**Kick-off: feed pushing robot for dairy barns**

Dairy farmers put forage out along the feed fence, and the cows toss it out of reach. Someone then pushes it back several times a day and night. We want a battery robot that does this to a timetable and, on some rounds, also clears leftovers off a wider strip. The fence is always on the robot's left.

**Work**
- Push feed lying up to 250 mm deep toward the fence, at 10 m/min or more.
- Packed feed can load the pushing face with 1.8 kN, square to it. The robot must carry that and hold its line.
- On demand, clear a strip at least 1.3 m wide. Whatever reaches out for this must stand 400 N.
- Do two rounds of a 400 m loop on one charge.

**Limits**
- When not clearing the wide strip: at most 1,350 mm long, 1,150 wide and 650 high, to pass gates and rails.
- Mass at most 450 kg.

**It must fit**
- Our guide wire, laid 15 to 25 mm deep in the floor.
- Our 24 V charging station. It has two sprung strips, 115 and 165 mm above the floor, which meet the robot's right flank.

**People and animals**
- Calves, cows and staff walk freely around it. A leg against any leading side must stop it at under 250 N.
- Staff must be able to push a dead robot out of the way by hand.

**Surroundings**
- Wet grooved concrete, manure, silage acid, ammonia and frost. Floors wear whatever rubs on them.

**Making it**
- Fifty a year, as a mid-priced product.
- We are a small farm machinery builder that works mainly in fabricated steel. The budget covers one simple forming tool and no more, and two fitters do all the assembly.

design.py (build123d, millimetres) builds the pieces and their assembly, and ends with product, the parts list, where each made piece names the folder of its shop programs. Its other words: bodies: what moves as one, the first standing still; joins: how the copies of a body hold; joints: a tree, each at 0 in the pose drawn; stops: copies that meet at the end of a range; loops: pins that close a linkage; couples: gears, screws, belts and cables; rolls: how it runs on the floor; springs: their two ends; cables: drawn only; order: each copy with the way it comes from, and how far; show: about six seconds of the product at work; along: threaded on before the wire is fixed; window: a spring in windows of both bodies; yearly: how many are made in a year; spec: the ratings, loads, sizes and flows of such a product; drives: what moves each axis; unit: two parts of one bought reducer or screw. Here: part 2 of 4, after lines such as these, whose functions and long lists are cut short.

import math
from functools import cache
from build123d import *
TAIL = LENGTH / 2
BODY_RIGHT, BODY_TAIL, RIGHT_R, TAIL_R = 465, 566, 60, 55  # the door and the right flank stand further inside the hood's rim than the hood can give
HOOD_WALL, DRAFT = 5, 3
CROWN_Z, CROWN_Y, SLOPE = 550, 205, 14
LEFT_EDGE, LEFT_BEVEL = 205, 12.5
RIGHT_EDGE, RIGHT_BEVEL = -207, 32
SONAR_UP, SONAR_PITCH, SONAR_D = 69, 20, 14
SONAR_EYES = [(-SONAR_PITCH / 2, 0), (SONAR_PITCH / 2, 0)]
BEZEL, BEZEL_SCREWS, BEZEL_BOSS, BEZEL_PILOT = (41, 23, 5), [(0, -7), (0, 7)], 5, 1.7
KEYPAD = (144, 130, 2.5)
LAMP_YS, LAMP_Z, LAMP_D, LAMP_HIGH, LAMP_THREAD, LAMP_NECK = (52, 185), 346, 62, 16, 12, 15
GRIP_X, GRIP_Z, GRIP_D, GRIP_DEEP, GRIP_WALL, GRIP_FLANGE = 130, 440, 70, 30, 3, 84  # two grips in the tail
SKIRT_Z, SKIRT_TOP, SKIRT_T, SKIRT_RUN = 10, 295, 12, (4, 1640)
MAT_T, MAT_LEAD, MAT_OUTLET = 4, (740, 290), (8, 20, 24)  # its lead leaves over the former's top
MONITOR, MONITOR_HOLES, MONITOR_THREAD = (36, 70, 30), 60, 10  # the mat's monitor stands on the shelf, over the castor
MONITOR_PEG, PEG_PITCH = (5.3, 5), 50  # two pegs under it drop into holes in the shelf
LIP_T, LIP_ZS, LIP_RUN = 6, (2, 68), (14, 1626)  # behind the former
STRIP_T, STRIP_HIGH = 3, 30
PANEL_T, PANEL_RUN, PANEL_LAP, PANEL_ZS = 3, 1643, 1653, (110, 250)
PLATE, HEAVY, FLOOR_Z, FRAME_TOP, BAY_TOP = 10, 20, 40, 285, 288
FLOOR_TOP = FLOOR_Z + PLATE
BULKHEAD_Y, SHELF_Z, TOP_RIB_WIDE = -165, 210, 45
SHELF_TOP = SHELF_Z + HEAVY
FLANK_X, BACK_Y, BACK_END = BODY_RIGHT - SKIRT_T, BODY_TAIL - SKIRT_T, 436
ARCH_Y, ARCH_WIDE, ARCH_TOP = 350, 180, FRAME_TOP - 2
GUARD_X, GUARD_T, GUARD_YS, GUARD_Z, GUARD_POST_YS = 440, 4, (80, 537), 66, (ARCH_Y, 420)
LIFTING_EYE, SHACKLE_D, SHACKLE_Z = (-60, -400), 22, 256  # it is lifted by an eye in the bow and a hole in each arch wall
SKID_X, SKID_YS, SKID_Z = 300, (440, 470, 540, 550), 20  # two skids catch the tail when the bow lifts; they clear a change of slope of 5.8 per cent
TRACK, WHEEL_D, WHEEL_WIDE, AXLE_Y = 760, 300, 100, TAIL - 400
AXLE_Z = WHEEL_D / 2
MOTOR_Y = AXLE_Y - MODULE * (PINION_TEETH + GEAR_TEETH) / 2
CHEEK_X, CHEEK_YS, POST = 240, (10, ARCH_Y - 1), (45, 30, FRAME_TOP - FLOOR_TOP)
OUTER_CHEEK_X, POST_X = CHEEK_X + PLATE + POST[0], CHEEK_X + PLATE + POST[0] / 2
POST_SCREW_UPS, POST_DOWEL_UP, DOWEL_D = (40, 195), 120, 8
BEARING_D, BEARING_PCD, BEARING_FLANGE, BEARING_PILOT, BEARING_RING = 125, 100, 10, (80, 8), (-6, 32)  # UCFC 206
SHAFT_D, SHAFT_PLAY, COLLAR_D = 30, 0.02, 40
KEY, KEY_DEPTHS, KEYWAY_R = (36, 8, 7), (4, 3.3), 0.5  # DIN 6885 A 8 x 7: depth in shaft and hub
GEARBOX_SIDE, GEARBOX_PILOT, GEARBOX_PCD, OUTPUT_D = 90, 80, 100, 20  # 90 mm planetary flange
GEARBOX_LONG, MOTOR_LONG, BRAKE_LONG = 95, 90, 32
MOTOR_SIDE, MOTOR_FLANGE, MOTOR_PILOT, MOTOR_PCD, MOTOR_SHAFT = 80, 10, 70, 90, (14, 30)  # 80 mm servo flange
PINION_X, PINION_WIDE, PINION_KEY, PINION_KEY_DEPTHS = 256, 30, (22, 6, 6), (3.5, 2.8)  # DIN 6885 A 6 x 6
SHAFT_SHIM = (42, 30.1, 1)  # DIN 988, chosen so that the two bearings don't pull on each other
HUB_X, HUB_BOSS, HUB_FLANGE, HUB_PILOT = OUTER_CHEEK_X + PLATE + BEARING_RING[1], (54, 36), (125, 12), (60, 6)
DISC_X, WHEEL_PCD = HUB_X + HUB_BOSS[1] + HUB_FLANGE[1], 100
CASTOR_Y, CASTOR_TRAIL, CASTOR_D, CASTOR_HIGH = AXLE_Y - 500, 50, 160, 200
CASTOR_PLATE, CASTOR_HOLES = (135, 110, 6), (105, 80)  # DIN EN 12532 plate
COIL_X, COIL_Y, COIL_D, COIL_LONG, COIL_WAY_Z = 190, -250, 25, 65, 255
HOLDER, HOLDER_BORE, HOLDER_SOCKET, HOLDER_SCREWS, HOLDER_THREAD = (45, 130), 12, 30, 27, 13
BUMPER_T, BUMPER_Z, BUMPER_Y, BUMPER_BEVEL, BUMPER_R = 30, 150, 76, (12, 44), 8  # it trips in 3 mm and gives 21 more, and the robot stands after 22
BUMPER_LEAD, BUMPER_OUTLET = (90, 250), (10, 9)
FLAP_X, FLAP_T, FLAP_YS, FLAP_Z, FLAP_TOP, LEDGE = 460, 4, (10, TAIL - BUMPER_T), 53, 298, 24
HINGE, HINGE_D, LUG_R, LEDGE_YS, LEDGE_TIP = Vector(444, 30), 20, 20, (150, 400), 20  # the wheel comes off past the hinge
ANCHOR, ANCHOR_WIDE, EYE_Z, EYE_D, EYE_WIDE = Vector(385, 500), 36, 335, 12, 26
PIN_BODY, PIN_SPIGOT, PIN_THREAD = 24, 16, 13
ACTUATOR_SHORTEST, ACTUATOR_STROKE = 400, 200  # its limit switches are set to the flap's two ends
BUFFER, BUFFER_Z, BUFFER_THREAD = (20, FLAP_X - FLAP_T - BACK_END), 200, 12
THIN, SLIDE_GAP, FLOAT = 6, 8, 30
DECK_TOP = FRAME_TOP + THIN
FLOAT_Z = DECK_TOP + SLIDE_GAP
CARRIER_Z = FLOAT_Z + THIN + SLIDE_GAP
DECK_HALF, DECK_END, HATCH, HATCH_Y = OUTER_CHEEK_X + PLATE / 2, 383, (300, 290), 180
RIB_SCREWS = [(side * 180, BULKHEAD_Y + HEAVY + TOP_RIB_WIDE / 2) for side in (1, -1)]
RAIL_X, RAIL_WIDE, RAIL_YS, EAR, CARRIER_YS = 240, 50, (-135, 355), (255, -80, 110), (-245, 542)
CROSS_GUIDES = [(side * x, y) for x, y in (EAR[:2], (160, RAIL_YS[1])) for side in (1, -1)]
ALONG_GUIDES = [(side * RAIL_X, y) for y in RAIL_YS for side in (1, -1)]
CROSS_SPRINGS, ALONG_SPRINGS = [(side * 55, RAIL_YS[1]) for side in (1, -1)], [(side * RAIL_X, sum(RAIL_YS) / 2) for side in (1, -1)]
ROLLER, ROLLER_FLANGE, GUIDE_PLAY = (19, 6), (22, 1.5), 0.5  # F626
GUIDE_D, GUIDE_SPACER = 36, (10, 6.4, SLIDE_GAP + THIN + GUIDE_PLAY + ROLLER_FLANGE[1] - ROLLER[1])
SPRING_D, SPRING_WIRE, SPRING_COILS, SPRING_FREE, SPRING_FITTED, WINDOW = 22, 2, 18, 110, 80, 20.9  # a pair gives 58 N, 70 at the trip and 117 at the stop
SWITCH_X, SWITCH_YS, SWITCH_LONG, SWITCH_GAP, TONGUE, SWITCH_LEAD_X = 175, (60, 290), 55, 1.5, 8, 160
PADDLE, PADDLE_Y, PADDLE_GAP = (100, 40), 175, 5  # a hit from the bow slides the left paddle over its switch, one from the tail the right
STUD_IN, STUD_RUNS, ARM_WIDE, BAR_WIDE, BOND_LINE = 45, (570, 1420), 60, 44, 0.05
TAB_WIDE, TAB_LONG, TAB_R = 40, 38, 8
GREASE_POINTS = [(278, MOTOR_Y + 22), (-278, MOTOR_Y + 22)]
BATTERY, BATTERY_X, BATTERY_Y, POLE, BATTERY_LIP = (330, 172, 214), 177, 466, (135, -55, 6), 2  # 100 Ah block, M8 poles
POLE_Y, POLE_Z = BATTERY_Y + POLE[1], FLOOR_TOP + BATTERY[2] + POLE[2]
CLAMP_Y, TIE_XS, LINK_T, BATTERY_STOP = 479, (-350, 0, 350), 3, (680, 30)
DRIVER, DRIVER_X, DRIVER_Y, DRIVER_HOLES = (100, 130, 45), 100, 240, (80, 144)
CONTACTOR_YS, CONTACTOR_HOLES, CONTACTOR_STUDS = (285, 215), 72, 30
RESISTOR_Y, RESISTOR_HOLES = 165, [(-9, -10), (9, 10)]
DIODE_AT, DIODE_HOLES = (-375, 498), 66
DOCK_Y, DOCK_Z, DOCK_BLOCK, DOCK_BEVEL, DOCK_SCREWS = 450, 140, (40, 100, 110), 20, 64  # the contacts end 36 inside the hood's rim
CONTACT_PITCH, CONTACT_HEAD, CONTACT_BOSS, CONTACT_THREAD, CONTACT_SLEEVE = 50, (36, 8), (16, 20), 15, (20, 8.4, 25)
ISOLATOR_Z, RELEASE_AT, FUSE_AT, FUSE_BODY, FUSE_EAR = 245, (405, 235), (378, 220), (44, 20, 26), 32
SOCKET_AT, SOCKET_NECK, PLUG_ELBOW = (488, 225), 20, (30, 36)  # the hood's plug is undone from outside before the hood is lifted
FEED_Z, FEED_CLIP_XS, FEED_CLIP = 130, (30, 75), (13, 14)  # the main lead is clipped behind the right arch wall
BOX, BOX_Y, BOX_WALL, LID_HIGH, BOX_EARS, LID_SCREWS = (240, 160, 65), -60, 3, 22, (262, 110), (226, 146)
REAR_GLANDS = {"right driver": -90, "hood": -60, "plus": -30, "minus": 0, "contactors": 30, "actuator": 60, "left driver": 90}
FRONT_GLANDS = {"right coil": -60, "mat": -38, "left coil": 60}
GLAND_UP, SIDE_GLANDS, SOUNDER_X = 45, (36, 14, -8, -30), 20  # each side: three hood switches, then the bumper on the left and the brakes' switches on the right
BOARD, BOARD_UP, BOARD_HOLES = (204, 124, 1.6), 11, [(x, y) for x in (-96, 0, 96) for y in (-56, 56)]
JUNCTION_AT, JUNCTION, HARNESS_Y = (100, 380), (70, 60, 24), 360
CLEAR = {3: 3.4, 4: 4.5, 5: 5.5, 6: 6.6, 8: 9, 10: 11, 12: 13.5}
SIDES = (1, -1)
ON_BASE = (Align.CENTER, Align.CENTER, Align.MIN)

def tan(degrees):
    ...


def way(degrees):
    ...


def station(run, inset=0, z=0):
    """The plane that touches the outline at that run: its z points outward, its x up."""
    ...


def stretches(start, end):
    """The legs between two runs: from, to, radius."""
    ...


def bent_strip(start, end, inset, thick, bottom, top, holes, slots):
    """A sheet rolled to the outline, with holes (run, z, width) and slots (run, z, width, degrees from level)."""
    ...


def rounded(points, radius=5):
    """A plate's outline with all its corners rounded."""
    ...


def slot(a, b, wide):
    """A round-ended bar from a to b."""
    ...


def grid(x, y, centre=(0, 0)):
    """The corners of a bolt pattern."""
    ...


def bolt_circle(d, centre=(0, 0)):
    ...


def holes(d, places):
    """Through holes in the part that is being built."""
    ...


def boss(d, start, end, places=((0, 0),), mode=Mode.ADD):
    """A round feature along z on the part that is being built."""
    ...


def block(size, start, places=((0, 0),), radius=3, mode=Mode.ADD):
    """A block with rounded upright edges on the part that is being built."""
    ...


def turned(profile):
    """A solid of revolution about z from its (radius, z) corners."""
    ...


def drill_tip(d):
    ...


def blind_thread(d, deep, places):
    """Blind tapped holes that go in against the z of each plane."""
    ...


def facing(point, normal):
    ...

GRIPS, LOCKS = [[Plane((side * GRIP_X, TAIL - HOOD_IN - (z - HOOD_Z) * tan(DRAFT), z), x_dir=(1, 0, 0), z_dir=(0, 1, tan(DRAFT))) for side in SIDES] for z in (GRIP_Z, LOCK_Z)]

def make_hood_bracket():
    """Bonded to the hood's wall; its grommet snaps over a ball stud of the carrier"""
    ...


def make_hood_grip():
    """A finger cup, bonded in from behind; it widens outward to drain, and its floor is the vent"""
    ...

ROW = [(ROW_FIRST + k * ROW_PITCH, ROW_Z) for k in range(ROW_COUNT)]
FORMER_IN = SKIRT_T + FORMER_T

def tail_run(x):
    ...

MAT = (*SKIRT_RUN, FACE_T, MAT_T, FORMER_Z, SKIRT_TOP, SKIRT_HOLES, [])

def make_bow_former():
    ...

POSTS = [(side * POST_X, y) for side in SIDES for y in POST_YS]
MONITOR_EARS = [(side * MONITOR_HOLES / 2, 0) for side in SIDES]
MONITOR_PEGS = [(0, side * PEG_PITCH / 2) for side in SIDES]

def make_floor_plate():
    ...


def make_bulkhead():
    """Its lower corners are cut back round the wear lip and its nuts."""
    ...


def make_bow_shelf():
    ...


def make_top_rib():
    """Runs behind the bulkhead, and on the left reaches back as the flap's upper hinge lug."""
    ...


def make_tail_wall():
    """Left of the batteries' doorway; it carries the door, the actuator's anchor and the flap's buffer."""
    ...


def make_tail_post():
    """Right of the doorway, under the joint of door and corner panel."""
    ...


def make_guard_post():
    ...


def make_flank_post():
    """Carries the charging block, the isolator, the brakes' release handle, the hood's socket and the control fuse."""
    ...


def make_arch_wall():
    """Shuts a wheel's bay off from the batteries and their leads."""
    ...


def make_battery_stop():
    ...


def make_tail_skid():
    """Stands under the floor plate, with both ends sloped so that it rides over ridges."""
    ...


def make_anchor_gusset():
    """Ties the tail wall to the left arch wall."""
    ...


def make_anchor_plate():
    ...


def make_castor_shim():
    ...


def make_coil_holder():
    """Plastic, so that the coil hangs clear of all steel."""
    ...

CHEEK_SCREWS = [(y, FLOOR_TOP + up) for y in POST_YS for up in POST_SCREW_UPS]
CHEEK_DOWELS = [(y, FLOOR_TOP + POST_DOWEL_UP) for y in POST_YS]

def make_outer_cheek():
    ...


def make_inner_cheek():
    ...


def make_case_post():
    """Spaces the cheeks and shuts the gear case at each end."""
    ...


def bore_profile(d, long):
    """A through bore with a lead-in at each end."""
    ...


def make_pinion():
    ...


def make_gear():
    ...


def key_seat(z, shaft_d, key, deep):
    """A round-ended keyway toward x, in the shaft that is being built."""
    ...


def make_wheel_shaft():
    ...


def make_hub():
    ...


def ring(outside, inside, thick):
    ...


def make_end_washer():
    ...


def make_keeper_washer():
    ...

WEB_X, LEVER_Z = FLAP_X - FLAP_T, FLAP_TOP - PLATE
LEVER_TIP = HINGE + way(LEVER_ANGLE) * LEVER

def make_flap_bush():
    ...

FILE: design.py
PIN_SEAT, PIN_TOP, JOURNAL_R = EYE_Z - EYE_WIDE / 2 - LEVER_Z, EYE_Z + EYE_WIDE / 2 + 0.3 - LEVER_Z, EYE_D / 2 - 0.05
PIN_OUTSIDE = [
    (PIN_SPIGOT / 2 - 0.5, 1), (PIN_SPIGOT / 2, 1.5), (PIN_SPIGOT / 2, PLATE), (PIN_BODY / 2, PLATE),
    (PIN_BODY / 2, PIN_SEAT), (JOURNAL_R, PIN_SEAT), (JOURNAL_R, PIN_TOP - 0.5), (JOURNAL_R - 0.5, PIN_TOP),
]


def make_actuator_pin():
    body = turned([(0, 1), *PIN_OUTSIDE, (0, PIN_TOP)])
    with BuildPart() as pin:
        add(body)
        blind_thread(6, PIN_THREAD, [facing((0, 0, PIN_TOP), (0, 0, 1))])
    return pin.part


# ================================================================ Deck and hood float

def switch_ys(side):
    """Along one side: a stop switch, the switch that tells from which end the hood is hit, and a stop switch."""
    return SWITCH_YS[0], PADDLE_Y + side * (PADDLE[1] / 2 + PADDLE_GAP), SWITCH_YS[1]


SWITCHES = [(side * SWITCH_X, y) for side in SIDES for y in switch_ys(side)]
SWITCH_WAYS = [(side * SWITCH_LEAD_X, BOX_Y + y) for side in SIDES for y in SIDE_GLANDS]
BOX_SCREWS = grid(*BOX_EARS, (0, BOX_Y))
DECK_SCREWS = POSTS + RIB_SCREWS
DECK_TAPS = {6: CROSS_GUIDES + GREASE_POINTS, 5: BOX_SCREWS}
STUD_PLANES = [
    *[station(run, STUD_IN, CARRIER_Z + THIN) for run in STUD_RUNS],
    *[station(tail_run(side * RAIL_X), STUD_IN - TAIL + BODY_TAIL, CARRIER_Z + THIN) for side in SIDES],
]
STUDS = [(plane.origin.X, plane.origin.Y) for plane in STUD_PLANES]


def slide_ways(guides, springs, turn):
    """Slots for a slide's rollers and windows for its springs, in the plate that is being built."""
    with BuildSketch() as ways:
        if guides:
            with Locations(*guides):
                SlotOverall(2 * FLOAT + ROLLER[0], ROLLER[0] + GUIDE_PLAY, rotation=turn)
        with Locations(*springs):
            RectangleRounded(SPRING_FITTED, WINDOW, 0.5, rotation=turn)
    extrude(ways.sketch, THIN, mode=Mode.SUBTRACT)


def make_deck():
    """Lid of both gear cases, with a hatch over the motors, their drivers and the contactors."""
    with BuildPart() as deck:
        block((2 * DECK_HALF, DECK_END - BULKHEAD_Y, THIN), 0, [(0, (DECK_END + BULKHEAD_Y) / 2)], radius=12)
        block((*HATCH, THIN), 0, [(0, HATCH_Y)], radius=30, mode=Mode.SUBTRACT)
        slide_ways([], CROSS_SPRINGS, 0)
        holes(CLEAR[8], DECK_SCREWS)
        holes(12.5, SWITCHES)
        holes(12, SWITCH_WAYS)
        for d, places in DECK_TAPS.items():
            holes(d, places)
    return deck.part


def make_float_plate():
    """A U round the hatch. It slides across on the deck, and carries the guides on which the hood's carrier slides along."""
    long, middle = RAIL_YS[1] - RAIL_YS[0] + RAIL_WIDE, sum(RAIL_YS) / 2
    with BuildPart() as plate:
        block((2 * RAIL_X + RAIL_WIDE, long, THIN), 0, [(0, middle)], radius=20)
        block((2 * RAIL_X - RAIL_WIDE, long, THIN), 0, [(0, middle - RAIL_WIDE)], radius=15, mode=Mode.SUBTRACT)
        block((EAR[2], RAIL_WIDE, THIN), 0, CROSS_GUIDES[:2], radius=12)
        slide_ways(CROSS_GUIDES, CROSS_SPRINGS, 0)
        slide_ways([], ALONG_SPRINGS, 90)
        holes(6, ALONG_GUIDES)
    return plate.part


def carrier_ring():
    """A ring with two arms into the bow. Each of its four tongues covers a stop switch while the hood is centred; the two paddles then cover none."""
    long, middle = CARRIER_YS[1] - CARRIER_YS[0], [(0, sum(CARRIER_YS) / 2)]
    arms = [slot(stud, (side * RAIL_X, CARRIER_YS[0]), ARM_WIDE) for stud, side in zip(STUDS, SIDES)]
    with BuildPart() as carrier:
        block((2 * RAIL_X + RAIL_WIDE, long + BAR_WIDE, THIN), 0, middle, radius=20)
        block((2 * RAIL_X - RAIL_WIDE, long - BAR_WIDE, THIN), 0, middle, radius=15, mode=Mode.SUBTRACT)
        for arm in arms:
            extrude(arm, THIN)
        block((RAIL_X - SWITCH_X + TONGUE, TONGUE, THIN), 0, [(side * (RAIL_X + SWITCH_X) / 2, y) for side in SIDES for y in SWITCH_YS], radius=2)
        block((*PADDLE, THIN), 0, [(side * (RAIL_X - PADDLE[0] / 2), PADDLE_Y) for side in SIDES])
        slide_ways(ALONG_GUIDES, ALONG_SPRINGS, 90)
    return carrier.part


TAB_FACES = [Plane(lock.offset(-HOOD_WALL - BOND_LINE).origin - Vector(0, 0, CARRIER_Z), lock.x_dir, lock.z_dir) for lock in LOCKS]
TAB_Y = TAB_FACES[0].origin.Y + (TAB_FACES[0].origin.Z - TAB_R - THIN) * tan(DRAFT) - (TAB_R + THIN) / math.cos(math.radians(DRAFT))


def make_hood_carrier():
    """Two tabs are bent up behind the hood's tail for its lock screws."""
    flat, centre = carrier_ring(), Vector(TAB_Y, TAB_R + THIN)
    with BuildPart() as carrier:
        add(flat)
        with BuildSketch(*[Plane.YZ.offset(side * GRIP_X) for side in SIDES]):
            with BuildLine():
                ends = []
                for radius in (TAB_R, TAB_R + THIN):
                    bend = CenterArc(centre, radius, -90, 90 + DRAFT)
                    ends.append((Vector(CARRIER_YS[1], centre.Y - radius), bend @ 1 + way(90 + DRAFT) * TAB_LONG))
                    Line(ends[-1][0], bend @ 0)
                    Line(bend @ 1, ends[-1][1])
                for inner, outer in zip(*ends):
                    Line(inner, outer)
            make_face()
        extrude(amount=TAB_WIDE / 2, both=True)
        holes(6, STUDS)
        with Locations(*TAB_FACES):
            Cylinder(3, 3 * THIN, mode=Mode.SUBTRACT)
    return carrier.part


GUIDE_BORE = GUIDE_SPACER[0] + 0.2
GUIDE_OUTSIDE = [(GUIDE_D / 2, 0), (GUIDE_D / 2, SLIDE_GAP - 0.5), (GUIDE_D / 2 - 0.5, SLIDE_GAP)]


def make_slide_guide():
    """A pad that bears the plate's weight; the roller above it takes the side load."""
    return turned([(GUIDE_BORE / 2, 0), *GUIDE_OUTSIDE, (GUIDE_BORE / 2, SLIDE_GAP)])


def make_centring_spring():
    return ring(SPRING_D, SPRING_D - 2 * SPRING_WIRE, SPRING_FITTED)


# ================================================================ Supply and control

INNER_POLES = [(side * (BATTERY_X - POLE[0]), POLE_Y) for side in SIDES]


def make_battery_clamp():
    with BuildPart() as clamp:
        block((TIE_XS[-1] - TIE_XS[0] + 30, 40, PLATE), 0, radius=10)
        holes(10, [(x, 0) for x in TIE_XS])
    return clamp.part


def make_battery_link():
    outline = slot(*[(x, 0) for x, _ in INNER_POLES], 26)
    with BuildPart() as link:
        extrude(outline, LINK_T)
        holes(CLEAR[8], [(x, 0) for x, _ in INNER_POLES])
    return link.part


DOCK_TAPS = [facing((0, side * DOCK_SCREWS / 2, 0), (-1, 0, 0)) for side in SIDES]
DOCK_SOCKETS = [facing((DOCK_BLOCK[0], 0, side * CONTACT_PITCH / 2), (1, 0, 0)) for side in SIDES]
DOCK_THREAD, DOCK_SOCKET = 22, (CONTACT_BOSS[0] + 0.2, CONTACT_BOSS[1] + 1)


def make_charging_block():
    """Insulates the two contacts, whose cones lift the station's sprung strips."""
    proud, long, high = DOCK_BLOCK
    flat = long / 2 - proud * tan(DOCK_BEVEL)
    wide, deep = DOCK_SOCKET
    socket = turned([(0, 0), (wide / 2, 0), (wide / 2, -deep), (0, -deep - drill_tip(wide))])
    with BuildPart() as dock:
        with BuildSketch():
            Polygon((0, -long / 2), (proud, -flat), (proud, flat), (0, long / 2), align=None)
        extrude(amount=high / 2, both=True)
        holes(CLEAR[8], DOCK_SOCKETS)
        with Locations(*DOCK_SOCKETS):
            add(socket, mode=Mode.SUBTRACT)
        blind_thread(8, DOCK_THREAD, DOCK_TAPS)
    return dock.part


CONTACT_OUTSIDE = [
    (CONTACT_BOSS[0] / 2 - 0.5, -CONTACT_BOSS[1]), (CONTACT_BOSS[0] / 2, 0.5 - CONTACT_BOSS[1]), (CONTACT_BOSS[0] / 2, 0),
    (CONTACT_HEAD[0] / 2, 0), (CONTACT_HEAD[0] / 2, 2), (CONTACT_HEAD[0] / 2 - 8, CONTACT_HEAD[1]),
]


def make_charging_contact():
    body = turned([(0, -CONTACT_BOSS[1]), *CONTACT_OUTSIDE, (0, CONTACT_HEAD[1])])
    with BuildPart() as contact:
        add(body)
        blind_thread(8, CONTACT_THREAD, [facing((0, 0, -CONTACT_BOSS[1]), (0, 0, -1))])
    return contact.part


def make_controller_board():
    with BuildPart() as board:
        block(BOARD, 0)
        holes(3.2, BOARD_HOLES)
    return board.part


# ================================================================ Bought units, to their catalogue sizes

MOTOR_FRONT = -GEARBOX_LONG
BRAKE_FRONT = MOTOR_FRONT - MOTOR_LONG
POWER_PLUG, SIGNAL_PLUG, PLUG_THREAD = (20, 50), (12, 36), 10  # thread, and length beyond the socket
PLUGS = {"power": POWER_PLUG, "hall": SIGNAL_PLUG, "brake": SIGNAL_PLUG, "signal": SIGNAL_PLUG}
MOTOR_OUTLETS = {"power": 90, "hall": 120, "brake": 39}
OUTLET_REACH, RELEASE_LEVER = MOTOR_SIDE / 2 + 12, BRAKE_FRONT - BRAKE_LONG - 5
BRAKE_SWITCH, BRAKE_SWITCH_UP = (12, 36), 38
BRAKE_SCREWS = [tuple(way(angle) * 30)[:2] for angle in (60, 180, 300)]


def outlet(name):
    """A keyed socket on the upper side of the motor or brake that is being built."""
    with Locations(facing((25, 0, MOTOR_OUTLETS[name] - CHEEK_X), (1, 0, 0))):
        Cylinder(PLUGS[name][0] / 2, OUTLET_REACH - 25, align=ON_BASE)


def make_plug(d, long):
    return turned([(0, 0), (d / 2, 0), (d / 2, -PLUG_THREAD), (d / 2 + 3, -PLUG_THREAD), (d / 2 + 3, 4), (d / 2 + 1.5, 6), (d / 2 + 1.5, long - 10), (d / 2 - 2, long), (0, long)])


def make_bumper():
    """Skinned foam with two chains of contacts inside; its lead's outlet passes the flap's web."""
    face, tip, end, (d, proud) = FLAP_X + BUMPER_T, FLAP_X - LEDGE_TIP, FLAP_YS[1], BUMPER_OUTLET
    with BuildPart() as bumper:
        with BuildSketch(Plane.XY.offset(BUMPER_Z)) as section:
            Polygon((FLAP_X, BUMPER_Y), (face - BUMPER_BEVEL[0], BUMPER_Y), (face, BUMPER_Y + BUMPER_BEVEL[1]), (face, TAIL), (tip, TAIL), (tip, end), (FLAP_X, end), align=None)
            fillet([corner for corner in section.vertices() if corner.X > FLAP_X + 1 or corner.Y > end + 1], BUMPER_R)
        extrude(amount=FLAP_TOP - BUMPER_Z)
        with Locations(facing((WEB_X - proud, *BUMPER_LEAD), (1, 0, 0))):
            Cylinder(d / 2, proud + FLAP_T, align=ON_BASE)
    return bumper.part


MAT_BACK = station(MAT_LEAD[0], SKIRT_T, MAT_LEAD[1])


def make_skirt_mat():
    """Two contact plates sealed in rubber. Along its foot and round each hole it is solid, so that the skirt's bolts don't close it"""
    sheet = bent_strip(*MAT)
    with BuildPart() as mat:
        add(sheet)
        with BuildSketch(MAT_BACK):
            RectangleRounded(*MAT_OUTLET[:2], 3)
        extrude(amount=-MAT_OUTLET[2])
    return mat.part


def make_gearbox():
    with BuildPart() as gearbox:
        block((GEARBOX_SIDE, GEARBOX_SIDE, 14), -14, radius=9)
        boss(GEARBOX_PILOT - 0.04, 0, 4)
        boss(82, -14, MOTOR_FRONT + 18)
        block((MOTOR_SIDE, MOTOR_SIDE, 18), MOTOR_FRONT, radius=8)
        boss(25.2, MOTOR_FRONT, 4, mode=Mode.SUBTRACT)
        boss(42.1, MOTOR_FRONT + 7.9, MOTOR_FRONT + 20.1, mode=Mode.SUBTRACT)
        boss(52.1, -22.1, -5.9, mode=Mode.SUBTRACT)
        boss(MOTOR_PILOT, MOTOR_FRONT, MOTOR_FRONT + 4, mode=Mode.SUBTRACT)
        boss(6, -14, 0, bolt_circle(GEARBOX_PCD), Mode.SUBTRACT)
        boss(5, MOTOR_FRONT, MOTOR_FRONT + 14, bolt_circle(MOTOR_PCD), Mode.SUBTRACT)
    return gearbox.part


def make_gearbox_input():
    """The sun wheel's keyed sleeve."""
    with BuildPart() as sleeve:
        boss(25, MOTOR_FRONT + 5, -50.2)
        boss(42, MOTOR_FRONT + 8, MOTOR_FRONT + 20)
        boss(12, -51, -36)
        boss(MOTOR_SHAFT[0], MOTOR_FRONT, MOTOR_FRONT + 32, mode=Mode.SUBTRACT)
        block((8.6, 5, 32), MOTOR_FRONT, [(5, 0)], radius=0.2, mode=Mode.SUBTRACT)
    return sleeve.part


OUTPUT_SHOULDER = PINION_X - CHEEK_X
OUTPUT_END = OUTPUT_SHOULDER + PINION_WIDE - 1


def make_gearbox_output():
    with BuildPart() as output:
        boss(25, -50, OUTPUT_SHOULDER)
        boss(52, -22, -6)
        boss(12.2, -50, -35, mode=Mode.SUBTRACT)
        boss(OUTPUT_D - SHAFT_PLAY, OUTPUT_SHOULDER, OUTPUT_END)
        key_seat(OUTPUT_SHOULDER + PINION_WIDE / 2, OUTPUT_D, PINION_KEY, PINION_KEY_DEPTHS[0])
        boss(6, OUTPUT_END - 16, OUTPUT_END, mode=Mode.SUBTRACT)
    return output.part


def make_motor():
    with BuildPart() as motor:
        block((MOTOR_SIDE, MOTOR_SIDE, MOTOR_FLANGE), MOTOR_FRONT - MOTOR_FLANGE, radius=8)
        boss(MOTOR_PILOT - 0.04, MOTOR_FRONT, MOTOR_FRONT + 3)
        boss(76, BRAKE_FRONT, MOTOR_FRONT)
        outlet("power")
        outlet("hall")
        boss(41, BRAKE_FRONT + 19.8, MOTOR_FRONT - 19.8, mode=Mode.SUBTRACT)
        boss(MOTOR_SHAFT[0] + 0.1, BRAKE_FRONT, MOTOR_FRONT + 3, mode=Mode.SUBTRACT)
        boss(CLEAR[5], MOTOR_FRONT - MOTOR_FLANGE, MOTOR_FRONT, bolt_circle(MOTOR_PCD), Mode.SUBTRACT)
        boss(4, BRAKE_FRONT, BRAKE_FRONT + 12, BRAKE_SCREWS, Mode.SUBTRACT)
    return motor.part


def make_motor_rotor():
    """Magnets on their shaft, with a key at the front and a square for the brake's disc."""
    with BuildPart() as rotor:
        boss(MOTOR_SHAFT[0] - SHAFT_PLAY, BRAKE_FRONT, MOTOR_FRONT + MOTOR_SHAFT[1])
        boss(40, BRAKE_FRONT + 20, MOTOR_FRONT - 20)
        block((5, 4.96, 20), MOTOR_FRONT + 8, [(6.5, 0)], radius=0.2)
        block((9.9, 9.9, 12), BRAKE_FRONT - 12, radius=1)
    return rotor.part


def make_brake():
    back = BRAKE_FRONT - BRAKE_LONG
    with BuildPart() as brake:
        boss(72, back, BRAKE_FRONT)
        outlet("brake")
        block((OUTLET_REACH + 10, 14, 2 * (back - RELEASE_LEVER)), 2 * RELEASE_LEVER - back, [(OUTLET_REACH / 2 - 5, 0)])  # the hand release and its cable's seat
        block((*BRAKE_SWITCH, 2 * (back - RELEASE_LEVER)), 2 * RELEASE_LEVER - back, [(BRAKE_SWITCH_UP, 0)], radius=1)  # its switch, which opens as the release is pulled
        boss(50, BRAKE_FRONT - 10.2, BRAKE_FRONT - 3.8, mode=Mode.SUBTRACT)
        boss(16, BRAKE_FRONT - 14, BRAKE_FRONT, mode=Mode.SUBTRACT)
        boss(CLEAR[4], back, BRAKE_FRONT, BRAKE_SCREWS, Mode.SUBTRACT)
    return brake.part


def make_brake_disc():
    with BuildPart() as disc:
        boss(48, BRAKE_FRONT - 10, BRAKE_FRONT - 4)
        block((10, 10, 12), BRAKE_FRONT - 12, radius=0.5, mode=Mode.SUBTRACT)
    return disc.part


def make_bearing_housing():
    """Its spigot sits in a bored seat, which holds the gears' centre distance."""
    pilot, deep = (BEARING_PILOT[0] - 0.04) / 2, BEARING_PILOT[1]
    body = turned([(25, -deep), (pilot - 1, -deep), (pilot, 1 - deep), (pilot, 0), (BEARING_D / 2, 0), (BEARING_D / 2, BEARING_FLANGE), (38, BEARING_FLANGE), (36, 23), (25, 23)])
    with BuildPart() as housing:
        add(body)
        holes(12, bolt_circle(BEARING_PCD))
        boss(54.1, 1.9, 18.1, mode=Mode.SUBTRACT)
    return housing.part


def make_bearing_ring():
    with BuildPart() as inner:
        boss(COLLAR_D, *BEARING_RING)
        boss(54, 2, 18)
        add(turned([(0, BEARING_RING[0]), *[(r, z + BEARING_RING[0]) for r, z in bore_profile(SHAFT_D, BEARING_RING[1] - BEARING_RING[0])], (0, BEARING_RING[1])]), mode=Mode.SUBTRACT)
    return inner.part


def make_guide_roller():
    (d, wide), (flange, thick) = ROLLER, ROLLER_FLANGE
    return turned([(5.05, 0.5), (7.5, 0.5), (7.5, 0), (d / 2, 0), (d / 2, wide - thick), (flange / 2, wide - thick), (flange / 2, wide), (7.5, wide), (7.5, wide - 0.5), (5.05, wide - 0.5),
                   (5.05, 4.05), (6.05, 4.05), (6.05, 1.95), (5.05, 1.95)])


def make_roller_ring():
    return turned([(3, 0), (5, 0), (5, 2), (6, 2), (6, 4), (5, 4), (5, ROLLER[1]), (3, ROLLER[1])])


def make_key(size):
    with BuildPart() as key:
        with BuildSketch():
            SlotOverall(size[0], size[1])
        extrude(amount=size[2])
        chamfer(key.faces().sort_by(Axis.Z)[-1].edges(), KEYWAY_R)
    return key.part


RIM_R, BEAD = 110, (5, 20)


def make_tyre():
    """Solid rubber with staggered chevron lugs on both sides of a centre rib."""
    with BuildPart() as tyre:
        Cylinder(WHEEL_D / 2, WHEEL_WIDE)
        chamfer(tyre.edges().filter_by(GeomType.CIRCLE), 6)
        holes(2 * RIM_R, [(0, 0)])
        boss(2 * (RIM_R + BEAD[0]), -BEAD[1], BEAD[1], mode=Mode.SUBTRACT)
        for side in SIDES:
            with Locations(*[Rot(0, 0, a + 5 * side) * Pos(WHEEL_D / 2, 0, side * 36) * Rot(side * 25, 0, 0) for a in range(0, 360, 20)]):
                Box(24, 22, 56, mode=Mode.SUBTRACT)
    return tyre.part


def make_rim():
    seat = DISC_X - TRACK / 2
    with BuildPart() as rim:
        Cylinder(RIM_R, WHEEL_WIDE)
        boss(2 * (RIM_R + BEAD[0]), -BEAD[1], BEAD[1])
        holes(2 * RIM_R - 8, [(0, 0)])
        boss(2 * RIM_R - 4, seat, seat + HUB_PILOT[1])
        holes(HUB_PILOT[0] + 0.2, [(0, 0)])
        holes(CLEAR[10], bolt_circle(WHEEL_PCD))
    return rim.part


def make_castor_plate():
    under = CASTOR_HIGH - CASTOR_PLATE[2]
    with BuildPart() as plate:
        block(CASTOR_PLATE, under, radius=12)
        boss(CLEAR[10], under, CASTOR_HIGH, grid(*CASTOR_HOLES), Mode.SUBTRACT)
        boss(84, under - 8, under)
        boss(20, under - 22, under)
        boss(34, under - 26, under - 22.1)
        boss(20, under - 24, under - 20)
    return plate.part


def make_castor_fork():
    top, axle = CASTOR_HIGH - CASTOR_PLATE[2] - 8, CASTOR_D / 2
    leg = rounded([(-36, top - 6), (CASTOR_TRAIL - 18, axle - 18), (CASTOR_TRAIL + 22, axle - 18), (CASTOR_TRAIL + 14, axle + 40), (40, top - 6)], 8)
    with BuildPart() as fork:
        boss(90, top - 14, top)
        for x in (-33, 28):
            extrude(Plane.YZ.offset(x) * leg, 5, dir=(1, 0, 0))
        holes(20.1, [(0, 0)])
        with Locations(facing((0, CASTOR_TRAIL, axle), (1, 0, 0))):
            Cylinder(10, 76)
    return fork.part


def make_castor_wheel():
    with BuildPart() as wheel:
        Cylinder(CASTOR_D / 2, 50)
        fillet(wheel.edges().filter_by(GeomType.CIRCLE), 6)
        for side in SIDES:
            boss(120, side * 10, side * 25, mode=Mode.SUBTRACT)
        Cylinder(26, 55.6)
        holes(20.1, [(0, 0)])
    return wheel.part


ACTUATOR_OUTLET = (200, -28, 58)
PISTON_BACK = 270


def along_x(d, start, end, z=0, mode=Mode.ADD):
    with Locations(facing((start, 0, z), (1, 0, 0))):
        Cylinder(d / 2, end - start, align=ON_BASE, mode=mode)

def make_actuator_case():
    with BuildPart() as case:
        boss(28, -EYE_WIDE / 2, EYE_WIDE / 2)
        with Locations((12, 0)):
            Box(24, 24, EYE_WIDE)
        block((70, 64, 122), -30, [(57, 0)], radius=8)
        along_x(42, 90, ACTUATOR_SHORTEST - 30)
        along_x(56, 90, 225, z=58)
        along_x(32, ACTUATOR_SHORTEST - PISTON_BACK, ACTUATOR_SHORTEST + ACTUATOR_STROKE - PISTON_BACK + 20, mode=Mode.SUBTRACT)
        along_x(25.1, ACTUATOR_SHORTEST - PISTON_BACK, ACTUATOR_SHORTEST, mode=Mode.SUBTRACT)
        holes(EYE_D, [(0, 0)])
    return case.part


def make_actuator_rod():
    with BuildPart() as rod:
        boss(30, -EYE_WIDE / 2, EYE_WIDE / 2)
        along_x(25, -PISTON_BACK, -7)
        along_x(31.9, -PISTON_BACK, 20 - PISTON_BACK)
        holes(EYE_D, [(0, 0)])
    return rod.part


def make_buffer():
    with BuildPart() as buffer:
        boss(BUFFER[0], 0, BUFFER[1])
        fillet(buffer.edges().sort_by(Axis.Z)[-1], 4)
        boss(6, -10, 0)
    return buffer.part


def make_battery():
    poles = [(side * POLE[0], POLE[1]) for side in SIDES]
    with BuildPart() as battery:
        block((BATTERY[0] - 2 * BATTERY_LIP, BATTERY[1] - 2 * BATTERY_LIP, BATTERY[2] - 24), 0, radius=6)
        block((*BATTERY[:2], 24), BATTERY[2] - 24, radius=8)
        boss(22, BATTERY[2], BATTERY[2] + POLE[2], poles)
        boss(8, BATTERY[2] - 10, BATTERY[2] + POLE[2], poles, Mode.SUBTRACT)
    return battery.part


def make_pole_cap():
    """Grips the bolt's head and skirts the pole; the link or lug leaves toward x."""
    skirt, roof = 0.5 - POLE[2], LINK_T + 1.5
    with BuildPart() as cap:
        boss(31, skirt, 11)
        fillet(cap.edges().sort_by(Axis.Z)[-1], 3)
        boss(28, skirt, roof, mode=Mode.SUBTRACT)
        block((20, 27, roof - skirt), skirt, [(10, 0)], radius=1, mode=Mode.SUBTRACT)
        boss(14.6, roof, 8.8, mode=Mode.SUBTRACT)
    return cap.part


FUSE_STUD = (30, 27)


def make_terminal_fuse():
    with BuildPart() as fuse:
        block((22, 54, LINK_T), 0, [(0, 15)], radius=6)
        block((22, 22, 16), LINK_T, [(0, FUSE_STUD[0])])
        boss(8, 19, FUSE_STUD[1] + 7, [(0, FUSE_STUD[0])])
        holes(8.4, [(0, 0)])
    return fuse.part


def make_control_fuse():
    with BuildPart() as holder:
        block(FUSE_BODY, 0)
        block((24, 16, 4), 0, [(4 - FUSE_EAR, 0)], radius=4)
        holes(CLEAR[5], [(-FUSE_EAR, 0)])
    return holder.part


def make_cable_lug(barrel):
    with BuildPart() as lug:
        block((18, 28, LINK_T), 0, [(0, -5)], radius=6)
        with Locations(facing((0, -16, barrel / 2), (0, -1, 0))):
            Cylinder(barrel / 2, 16, align=ON_BASE)
        holes(8.4, [(0, 0)])
    return lug.part


DRIVER_SOCKETS = {"power": (0, -40), "hall": (30, -40), "brake": (-30, -40), "signal": (0, 5), "plus": (-25, 50), "minus": (25, 50)}
SOCKET_HIGH = 14


def make_motor_driver():
    top = DRIVER[2]
    with BuildPart() as driver:
        block((DRIVER[0], DRIVER_HOLES[1] + 14, 4), 0, radius=6)
        block((*DRIVER[:2], top - 4), 4, radius=6)
        for name, (d, _) in PLUGS.items():
            boss(d, top, top + SOCKET_HIGH, [DRIVER_SOCKETS[name]])
        boss(8, top, top + SOCKET_HIGH, [DRIVER_SOCKETS[name] for name in ("plus", "minus")])
        holes(CLEAR[5], grid(*DRIVER_HOLES))
    return driver.part


MONITOR_SOCKET = facing((0, -MONITOR[1] / 2 - SOCKET_HIGH, MONITOR[2] / 2), (0, -1, 0))


def make_mat_monitor():
    """The mat plugs in at its front; its own lead leaves at the back."""
    with BuildPart() as monitor:
        block((MONITOR_HOLES + 14, 20, 4), 0, radius=6)
        block(MONITOR, 0, radius=4)
        boss(MONITOR_PEG[0], -MONITOR_PEG[1], 0, MONITOR_PEGS)
        chamfer(monitor.edges().group_by(Axis.Z)[0], 1)
        with Locations(MONITOR_SOCKET.offset(-SOCKET_HIGH)):
            Cylinder(SIGNAL_PLUG[0] / 2, SOCKET_HIGH, align=ON_BASE)
        holes(CLEAR[5], MONITOR_EARS)
    return monitor.part


def make_contactor():
    with BuildPart() as contactor:
        block((CONTACTOR_HOLES + 14, 30, 4), 0, radius=6)
        block((56, 44, 70), 0, radius=8)
        boss(8, 70, 88, [(side * CONTACTOR_STUDS / 2, 0) for side in SIDES])
        holes(CLEAR[5], [(side * CONTACTOR_HOLES / 2, 0) for side in SIDES])
    return contactor.part


def make_precharge_resistor():
    with BuildPart() as resistor:
        block((28, 28, 2), 0)
        block((28, 13, 15), 0, radius=1)
        along_x(4, -24, 24, z=8)
        holes(CLEAR[3], RESISTOR_HOLES)
    return resistor.part


def make_charge_diode():
    with BuildPart() as diode:
        block((24, DIODE_HOLES + 14, 4), 0, radius=6)
        block((24, 50, 28), 0)
        boss(6, 28, 42, [(0, side * 13) for side in SIDES])
        holes(CLEAR[5], [(0, side * DIODE_HOLES / 2) for side in SIDES])
    return diode.part


ISOLATOR_BACK = -48


def make_isolator():
    with BuildPart() as isolator:
        boss(56, -32, 0)
        boss(22, 0, 24)
        boss(8, ISOLATOR_BACK, -32, [(0, side * 15) for side in SIDES])
        boss(10, 8, 24, mode=Mode.SUBTRACT)
        boss(14, 8, 12, mode=Mode.SUBTRACT)
    return isolator.part


def make_isolator_key():
    with BuildPart() as key:
        boss(10, 8, 30)
        block((12, 4, 4), 8, radius=1)
        block((20, 8, 22), 26)
    return key.part


RELEASE_BACK = -48


def make_release_base():
    return turned([(0, RELEASE_BACK), (8, RELEASE_BACK), (8, -3), (10, -3), (10, 0), (6, 0), (6, 22), (3, 22), (3, 45), (0, 45)])


def make_release_handle():
    with BuildPart() as handle:
        boss(12, 33, 47)
        along_x(11, -25, 25, z=47)
        boss(6, 33, 45, mode=Mode.SUBTRACT)
    return handle.part


BOX_HALF = (BOX[0] / 2, BOX[1] / 2)


def box_wall(x, side):
    """On the control box's rear wall, or with -1 on its front wall."""
    return facing((x, side * BOX_HALF[1], GLAND_UP), (0, side, 0))


BOX_GLANDS = [
    *[box_wall(x, 1) for x in REAR_GLANDS.values()], *[box_wall(x, -1) for x in FRONT_GLANDS.values()],
    *[facing((side * BOX_HALF[0], y, GLAND_UP), (side, 0, 0)) for side in SIDES for y in SIDE_GLANDS],
]
BOX_SOUNDER = box_wall(SOUNDER_X, -1)
BOX_ENTRIES = [*BOX_GLANDS, BOX_SOUNDER]


def make_control_box():
    with BuildPart() as box:
        block(BOX, 0, radius=7)
        block((BOX[0] - 2 * BOX_WALL, BOX[1] - 2 * BOX_WALL, BOX[2]), BOX_WALL, radius=4, mode=Mode.SUBTRACT)
        block((24, 20, BOX_WALL), 0, grid(BOX_EARS[0] - 5, BOX_EARS[1]))
        holes(CLEAR[5], grid(*BOX_EARS))
        boss(11, 0, BOX[2], grid(*LID_SCREWS))
        boss(4, BOX[2] - 12, BOX[2], grid(*LID_SCREWS), Mode.SUBTRACT)
        boss(8, 0, BOARD_UP, BOARD_HOLES)
        boss(3, BOARD_UP - 7, BOARD_UP, BOARD_HOLES, Mode.SUBTRACT)
        with Locations(*BOX_ENTRIES):
            Cylinder(6.15, 4 * BOX_WALL, mode=Mode.SUBTRACT)
    return box.part


def make_box_lid():
    with BuildPart() as lid:
        block((*BOX[:2], LID_HIGH), 0, radius=7)
        block((BOX[0] - 2 * BOX_WALL, BOX[1] - 2 * BOX_WALL, LID_HIGH - BOX_WALL), 0, radius=4, mode=Mode.SUBTRACT)
        boss(11, 0, LID_HIGH, grid(*LID_SCREWS))
        holes(CLEAR[4], grid(*LID_SCREWS))
    return lid.part


def make_hood_socket():
    return turned([(0, -SOCKET_NECK), (6, -SOCKET_NECK), (6, 0), (9, 0), (9, 4), (6, 4), (6, 14), (0, 14)])


def make_hood_plug():
    """Angled; its lead leaves toward x."""
    out, up = PLUG_ELBOW
    coupling = turned([(0, 14), (6, 14), (6, 6), (9.5, 6), (9.5, 20), (8, 22), (8, out + 7), (6, out + 9), (0, out + 9)])
    with BuildPart() as elbow:
        add(coupling)
        along_x(13, 0, up, z=out)
    return elbow.part


def make_sounder():
    return turned([(0, -8), (6, -8), (6, 0), (14, 0), (14, 14), (12, 16), (3, 16), (3, 12), (0, 12)])


def make_guide_coil():
    return turned([(0, 0), (COIL_D / 2 - 2, 0), (COIL_D / 2, 2), (COIL_D / 2, COIL_LONG - 1), (COIL_D / 2 - 1, COIL_LONG), (0, COIL_LONG)])


def make_hood_switch():
    return turned([(0, 0), (5, 0), (5, 5), (6, 5), (6, SWITCH_LONG), (0, SWITCH_LONG)])


def make_ball_stud():
    with BuildPart() as stud:
        boss(6, -7, 0)
        hexagon(17, 0, 4)
        boss(8, 4, 17)
        with Locations((0, 0, 19)):
            Sphere(5)
    return stud.part


def make_grease_nipple():
    """The flush type, over which the float plate passes."""
    with BuildPart() as nipple:
        boss(6, -5.5, 0)
        hexagon(7, 0, 3)
        add(turned([(0, 1), (2.5, 3), (0, 3)]), mode=Mode.SUBTRACT)
    return nipple.part


def make_grommet(bore, groove, flange, barb, web, lip):
    """A tapered barb at the end that is pushed through, a flange at the other."""
    return turned([(bore / 2, -lip), (groove / 2 - 0.5, -lip), (barb / 2, -0.5), (barb / 2, 0), (groove / 2, 0), (groove / 2, web), (flange / 2, web), (flange / 2, web + lip), (bore / 2, web + lip)])


def make_lifting_eye():
    """DIN 580 M12"""
    with BuildPart() as eye:
        boss(12, -20.5, 0)
        boss(30, 0, 10)
        with Locations(facing((0, 0, 27.5), (0, 1, 0))):
            Torus(21, 6)
    return eye.part


BUTTON_BACK = -45


def make_stop_base():
    """The yellow foot, with the contact block on its M22 neck."""
    return turned([(0, BUTTON_BACK), (10, BUTTON_BACK), (10, -16), (11, -16), (11, 0), (30, 0), (30, 2.5), (17, 9), (17, 13), (0, 13)])


def make_stop_knob():
    with BuildPart() as knob:
        boss(37, 13, 33)
        fillet(knob.edges().sort_by(Axis.Z)[-1], 4)
    return knob.part


def make_start_base():
    return turned([(0, BUTTON_BACK), (10, BUTTON_BACK), (10, -16), (11, -16), (11, 0), (14.5, 0), (14.5, 5), (0, 5)])


def make_start_cap():
    with BuildPart() as cap:
        boss(28, 5, 13)
        fillet(cap.edges().sort_by(Axis.Z)[-1], 6)
    return cap.part


def make_keypad():
    with BuildPart() as keypad:
        block(KEYPAD, 0, radius=8)
        boss(20, -18, 0)
    return keypad.part


def make_side_lamp():
    with BuildPart() as lamp:
        with BuildSketch(Plane.XZ):
            with BuildLine():
                Polyline((0, LAMP_HIGH), (0, -LAMP_NECK), (LAMP_THREAD / 2, -LAMP_NECK), (LAMP_THREAD / 2, 0), (LAMP_D / 2, 0))
                TangentArc((0, LAMP_HIGH), (LAMP_D / 2, 0), tangent=(1, 0))
            make_face()
        revolve()
    return lamp.part


SONAR_BACK = -HOOD_WALL - 4.5


def make_sonar():
    with BuildPart() as sonar:
        block((46, 26, -HOOD_WALL - SONAR_BACK), SONAR_BACK, radius=5)
        boss(SONAR_D, -HOOD_WALL, BEZEL[2] + 0.5, SONAR_EYES)
        boss(10, BEZEL[2] - 1, BEZEL[2] + 0.5, SONAR_EYES, Mode.SUBTRACT)
        holes(2.5, BEZEL_SCREWS)
    return sonar.part


def make_sonar_membrane():
    with BuildPart() as membrane:
        boss(10, BEZEL[2] - 1, BEZEL[2])
    return membrane.part


def make_hood_junction():
    with BuildPart() as junction:
        block(JUNCTION, -JUNCTION[2], radius=5)
    return junction.part


CLIP_DOWN = 9


def make_cable_clip():
    with BuildPart() as clip:
        block((20, 20, 2), 0)
        with Locations(facing((0, 0, CLIP_DOWN), (1, 0, 0))):
            Cylinder(8, 6)
            Hole(6)
    return clip.part


def make_cord_grip():
    """Clamps the harness where its loop begins, so that no pull reaches the junction."""
    with BuildPart() as grip:
        block((30, 30, 3), 0)
        block((16, 16, CLIP_DOWN + 6), 0)
        along_x(6, -8, 8, z=CLIP_DOWN, mode=Mode.SUBTRACT)
    return grip.part


def make_feed_clip():
    d, ear = FEED_CLIP
    with BuildPart() as clip:
        block((12, ear + 6, 2), 0, [(0, ear / 2 + 3)], radius=1)
        along_x(d, -7, 7, z=d / 2)
        along_x(8, -7, 7, z=d / 2, mode=Mode.SUBTRACT)
        holes(CLEAR[5], [(0, ear)])
    return clip.part


# ================================================================ Standard parts

FLATS = {5: 8, 6: 10, 8: 13, 10: 16, 12: 18}
WASHERS = {5: (10, 5.3, 1), 8: (16, 8.4, 1.6), 10: (20, 10.5, 2)}
WIDE_WASHER = (18, 6.4, 1.6)  # ISO 7093 M6


def hexagon(flats, start, end, mode=Mode.ADD):
    with BuildSketch(Plane.XY.offset(start)) as section:
        RegularPolygon(flats / 2, 6, major_radius=False)
    extrude(section.sketch, end - start, mode=mode)


@cache
def hex_bolt(d, long):
    with BuildPart() as bolt:
        hexagon(FLATS[d], 0, {6: 4, 8: 5.3, 10: 6.4}[d])
        boss(d, -long, 0)
    return bolt.part


@cache
def cap_screw(d, long):
    with BuildPart() as screw:
        boss({4: 7, 5: 8.5, 6: 10}[d], 0, d)
        boss(d, -long, 0)
        hexagon(d - 1, d * 0.45, d, Mode.SUBTRACT)
    return screw.part


@cache
def dome_screw(d, long):
    """Button heads, and the small pan heads."""
    head, high, socket = {2.2: (4.2, 1.8, 1.3), 3: (5.6, 2.4, 2), 5: (9.5, 2.75, 3), 6: (10.5, 3.3, 4), 8: (14, 4.4, 5)}[d]
    body = turned([(0, -long), (d / 2, -long), (d / 2, 0), (head / 2, 0), (head / 2, high * 0.15), (head * 0.45, high * 0.4), (head * 0.24, high), (0, high)])
    with BuildPart() as screw:
        add(body)
        hexagon(socket, high * 0.4, high, Mode.SUBTRACT)
    return screw.part


@cache
def nut(d, high, collar=0, flats=None):
    with BuildPart() as part:
        hexagon(flats or FLATS[d], 0, high)
        if collar:
            boss(FLATS[d] * 0.9, high, high + collar)
        holes(d, [(0, 0)])
    return part.part


@cache
def rod(d, start, end):
    with BuildPart() as part:
        boss(d, start, end)
    return part.part


def make_gland():
    with BuildPart() as gland:
        boss(12, -8, 22)
        hexagon(15, 0, 3.5)
        boss(16.7, 5.5, 18)
        holes(6.5, [(0, 0)])
    return gland.part


# ================================================================ Places

UP, DOWN = (0, 0, 1), (0, 0, -1)


def axial(side, x, y=AXLE_Y, z=AXLE_Z, out=1):
    """On an axis across the robot, x from the centre line on that side; keyways point up."""
    return Plane((side * x, y, z), x_dir=UP, z_dir=(side * out, 0, 0)).location


def geared(side):
    return axial(side, CHEEK_X, MOTOR_Y)


def keyed(side, x, y, shaft_d, deep):
    return Plane((side * x, y, AXLE_Z + shaft_d / 2 - deep), x_dir=(1, 0, 0), z_dir=UP).location


def upright(x):
    return Plane.YZ.offset(x).location


def across(y):
    return Plane.XZ.offset(-y).location


def on(places, z):
    return [Pos(x, y, z) for x, y in places]


def under(places, z):
    return [Pos(x, y, z) * Rot(180, 0, 0) for x, y in places]


def inside(run, z, inset, wide):
    """A washer's or nut's place on the hollow side of the bow: in a bend it stands on the rim of its face."""
    radius = stretches(run, run + 0.1)[0][2]
    rise = (wide / 2) ** 2 / (2 * (radius - inset)) if radius else 0
    return station(run, inset + rise, z).location * Rot(180, 0, 0)


def behind(plane):
    """On the inner face of the hood, pointing in."""
    return plane.offset(-HOOD_WALL).location * Rot(180, 0, 0)


BEARING_SEATS = [(side, x, out) for side in SIDES for x, out in ((CHEEK_X, -1), (OUTER_CHEEK_X + PLATE, 1))]
SHAFT_ENDS = [(side, x, out) for side in SIDES for x, out in ((CHEEK_X - BEARING_RING[1], -1), (DISC_X + HUB_PILOT[1], 1))]
ACTUATOR = Plane((ANCHOR.X, ANCHOR.Y, EYE_Z), x_dir=LEVER_TIP - ANCHOR, z_dir=UP)
EYES = [(LEVER_TIP.X, LEVER_TIP.Y), (ANCHOR.X, ANCHOR.Y)]
GUIDES = on(CROSS_GUIDES, DECK_TOP) + on(ALONG_GUIDES, FLOAT_Z + THIN)
ROLLERS = [place * Pos(0, 0, GUIDE_SPACER[2]) for place in GUIDES]
SPRINGS = [
    *[facing((x - SPRING_FITTED / 2, y, DECK_TOP + SLIDE_GAP / 2), (1, 0, 0)) for x, y in CROSS_SPRINGS],
    *[facing((x, y - SPRING_FITTED / 2, CARRIER_Z - SLIDE_GAP / 2), (0, 1, 0)) for x, y in ALONG_SPRINGS],
]
BRACKETS = [Plane(plane.origin, x_dir=plane.z_dir, z_dir=UP).location for plane in STUD_PLANES]
BOX_AT, MONITOR_AT = Pos(0, BOX_Y, DECK_TOP), Pos(0, CASTOR_Y, SHELF_TOP)
SKIN_X = FLANK_X + PANEL_T
DOCK_FACE = SKIN_X + DOCK_BLOCK[0]
ISOLATOR, RELEASE = axial(-1, FLANK_X - PLATE, DOCK_Y, ISOLATOR_Z), axial(-1, FLANK_X - PLATE, *RELEASE_AT)
SOCKET = axial(-1, SKIN_X, *SOCKET_AT)
CONTACT_SEAT, NUT_HIGH = SKIN_X - CONTACT_SLEEVE[2], 6.8
LUG_X = CONTACT_SEAT - WASHERS[8][2] - NUT_HIGH
OUTER_POLE_X = BATTERY_X + POLE[0]
POLES = [*INNER_POLES, *[(side * OUTER_POLE_X, POLE_Y) for side in SIDES]]
ROW_SEATS = [inside(*screw, FORMER_IN + LIP_T + STRIP_T, WASHERS[5][0]) for screw in ROW]
WHEEL_BOLTS = [axial(side, DISC_X + HUB_PILOT[1], *at) for side in SIDES for at in bolt_circle(WHEEL_PCD, (AXLE_Y, AXLE_Z))]
ARCH_XS, ARCH_BACK = (GUARD_X - PLATE - ARCH_WIDE / 2, PLATE - FLANK_X + ARCH_WIDE / 2), ARCH_Y + PLATE
FEED_CLIPS = [Plane((ARCH_XS[1] + x, ARCH_BACK, FEED_Z), x_dir=(-1, 0, 0), z_dir=(0, 1, 0)).location for x in FEED_CLIP_XS]
CLAMP_Z = FLOOR_TOP + BATTERY[2]
HOLDER_Z, SWITCH_Z = SHELF_Z - HOLDER[1], CARRIER_Z - SWITCH_GAP - SWITCH_LONG
CEILING = CROWN_Z - HOOD_WALL


def motor_socket(side, name):
    return Vector(side * MOTOR_OUTLETS[name], MOTOR_Y, AXLE_Z + OUTLET_REACH)


def driver_socket(side, name):
    x, y = DRIVER_SOCKETS[name]
    return Vector(side * DRIVER_X + x, DRIVER_Y + y, FLOOR_TOP + DRIVER[2] + SOCKET_HIGH)


def sockets(*names):
    return [Location(end(side, name)) for side in SIDES for name in names for end in (motor_socket, driver_socket) if name in MOTOR_OUTLETS or end is driver_socket]


def under_slope(x, y, down=0):
    return Vector(x, y, CROWN_Z - (CROWN_Y - y) * tan(SLOPE) - (HOOD_WALL + down) / math.cos(math.radians(SLOPE)))


def under_bevel(x, y, down=0):
    return Vector(x, y, CROWN_Z - (x - LEFT_EDGE) * tan(LEFT_BEVEL) - (HOOD_WALL + down) / math.cos(math.radians(LEFT_BEVEL)))


def under_right_bevel(x, y, down=0):
    return Vector(x, y, CROWN_Z - (RIGHT_EDGE - x) * tan(RIGHT_BEVEL) - (HOOD_WALL + down) / math.cos(math.radians(RIGHT_BEVEL)))


SONAR_LEAD_X, LAMP_LEAD_X = JUNCTION_AT[0] + 20, 370
HARNESS_CLIP, CORD_GRIP = [Plane(under_right_bevel(x, HARNESS_Y), x_dir=(1, 0, tan(RIGHT_BEVEL)), z_dir=(tan(RIGHT_BEVEL), 0, -1)) for x in (-300, -440)]
CLIPS = [
    *[Plane(under_slope(SONAR_LEAD_X, y), x_dir=(0, 1, tan(SLOPE)), z_dir=(0, tan(SLOPE), -1)) for y in (150, 0)],
    *[Plane(under_bevel(LAMP_LEAD_X + CLIP_DOWN * tan(LEFT_BEVEL), y), x_dir=(0, 1, 0), z_dir=(-tan(LEFT_BEVEL), 0, -1)) for y in (330, 250)],
    Plane((-100, HARNESS_Y, CEILING), x_dir=(1, 0, 0), z_dir=DOWN), HARNESS_CLIP,
]
ARCH_LANES = {"charge": 100, "hood": 162, "control": 186, "release": 212}
FRAME_CLIPS = {
    "Arch wall-2": [Plane((-290, ARCH_BACK, z), x_dir=(1, 0, 0), z_dir=(0, 1, 0)) for z in ARCH_LANES.values()],
    "Top rib-1": [Plane((385, -30, FRAME_TOP - PLATE), x_dir=(0, 1, 0), z_dir=DOWN)],
    "Deck-1": [Plane((driver_socket(1, "minus").X, 360, FRAME_TOP), x_dir=(0, 1, 0), z_dir=DOWN)],
}

if __name__ == "__main__":
    cheeks, wheel_parts = (make_inner_cheek(), make_outer_cheek()), (make_tyre(), make_rim())
    gearbox, sleeve, output = make_gearbox(), make_gearbox_input(), make_gearbox_output()
    motor, rotor, brake, disc = make_motor(), make_motor_rotor(), make_brake(), make_brake_disc()
    post, pinion, gear, shaft, hub = make_case_post(), make_pinion(), make_gear(), make_wheel_shaft(), make_hub()
    housing, inner_ring, key, pinion_key = make_bearing_housing(), make_bearing_ring(), make_key(KEY), make_key(PINION_KEY)
    end_washer, keeper, arch_wall, shim = make_end_washer(), make_keeper_washer(), make_arch_wall(), make_castor_shim()
    skid = make_tail_skid()
    holder, coil, battery, driver, contact = make_coil_holder(), make_guide_coil(), make_battery(), make_motor_driver(), make_charging_contact()
    bush, actuator_pin, guide, spring, switch = make_flap_bush(), make_actuator_pin(), make_slide_guide(), make_centring_spring(), make_hood_switch()
    stud, bracket, lamp, membrane, clip, gland = make_ball_stud(), make_hood_bracket(), make_side_lamp(), make_sonar_membrane(), make_cable_clip(), make_gland()
    hood_grommet, deck_grommet, grip, feed_clip = make_grommet(9, 14, 19, 18, 6, 3), make_grommet(6, 12, 16, 13.4, THIN, 3), make_hood_grip(), make_feed_clip()
    roller, roller_ring, guide_spacer, pole_cap = make_guide_roller(), make_roller_ring(), ring(*GUIDE_SPACER), make_pole_cap()
    contactor, power_plug, signal_plug, charging_lug, contact_sleeve = make_contactor(), make_plug(*POWER_PLUG), make_plug(*SIGNAL_PLUG), make_cable_lug(8), ring(*CONTACT_SLEEVE)
    nipple, panel_nut, gland_nut = make_grease_nipple(), ring(30, 22, 6), nut(12, 5, flats=17)
    washer5, washer8, washer10, wide_washer = ring(*WASHERS[5]), ring(*WASHERS[8]), ring(*WASHERS[10]), ring(*WIDE_WASHER)
    wave_washer, shaft_shim = ring(16, 8.4, 0.5), ring(*SHAFT_SHIM)
    lock5, lock6, lock8, nut8, thin12 = nut(5, 4.7, 1.5), nut(6, 5.2, 1.8), nut(8, NUT_HIGH, 2.4), nut(8, NUT_HIGH), nut(12, 6)
    assembly = Compound(children=[
        Pos(0, 0, FLOOR_Z) * make_floor_plate(),  # Floor plate-1
        across(BULKHEAD_Y + HEAVY) * make_bulkhead(),  # Bulkhead-1
        Pos(0, 0, SHELF_Z) * make_bow_shelf(),  # Bow shelf-1
        Pos(0, 0, FRAME_TOP - PLATE) * make_top_rib(),  # Top rib-1
        Location() * make_bow_former(),  # Bow former-1
        across(BACK_Y) * make_tail_wall(),  # Tail wall-1
        across(BACK_Y) * make_tail_post(),  # Tail post-1
        upright(-FLANK_X) * make_flank_post(),  # Flank post-1
        upright(GUARD_X - PLATE) * make_guard_post(),  # Guard post-1
        *[Pos(x, 0, 0) * across(ARCH_BACK) * arch_wall for x in ARCH_XS],  # Arch wall
        across(BATTERY_Y - BATTERY[1] / 2 + BATTERY_LIP) * make_battery_stop(),  # Battery stop-1
        *[upright(side * SKID_X - PLATE / 2) * skid for side in SIDES],  # Tail skid
        upright(ANCHOR.X - PLATE / 2) * make_anchor_gusset(),  # Anchor gusset-1
        Pos(ANCHOR.X, ANCHOR.Y, BAY_TOP) * make_anchor_plate(),  # Anchor plate-1
        *[place * actuator_pin for place in on(EYES, LEVER_Z)],  # Actuator pin
        Pos(*LIFTING_EYE, SHELF_TOP) * make_lifting_eye(),  # Lifting eye-1
        *[upright(side * (CHEEK_X + PLATE / 2) - PLATE / 2) * cheeks[0] for side in SIDES],  # Inner cheek
        *[upright(side * (OUTER_CHEEK_X + PLATE / 2) - PLATE / 2) * cheeks[1] for side in SIDES],  # Outer cheek
        *[place * post for place in on(POSTS, FLOOR_TOP)],  # Case post
        *[axial(side, POST_X - 30, *at) * rod(DOWEL_D, 0, 60) for side in SIDES for at in CHEEK_DOWELS],  # Case dowel
        *[axial(side, x, *at, out) * hex_bolt(10, 25) for side, x, out in BEARING_SEATS for at in CHEEK_SCREWS],  # Cheek bolt
        *[place * hex_bolt(10, 25) for place in under(POSTS, FLOOR_Z)],  # Case bolt
        *[geared(side) * gearbox for side in SIDES],  # Gearbox
        *[axial(side, CHEEK_X, MOTOR_Y) * output for side in SIDES],  # Gearbox output
        *[geared(side) * sleeve for side in SIDES],  # Gearbox input
        *[geared(side) * motor for side in SIDES],  # Motor
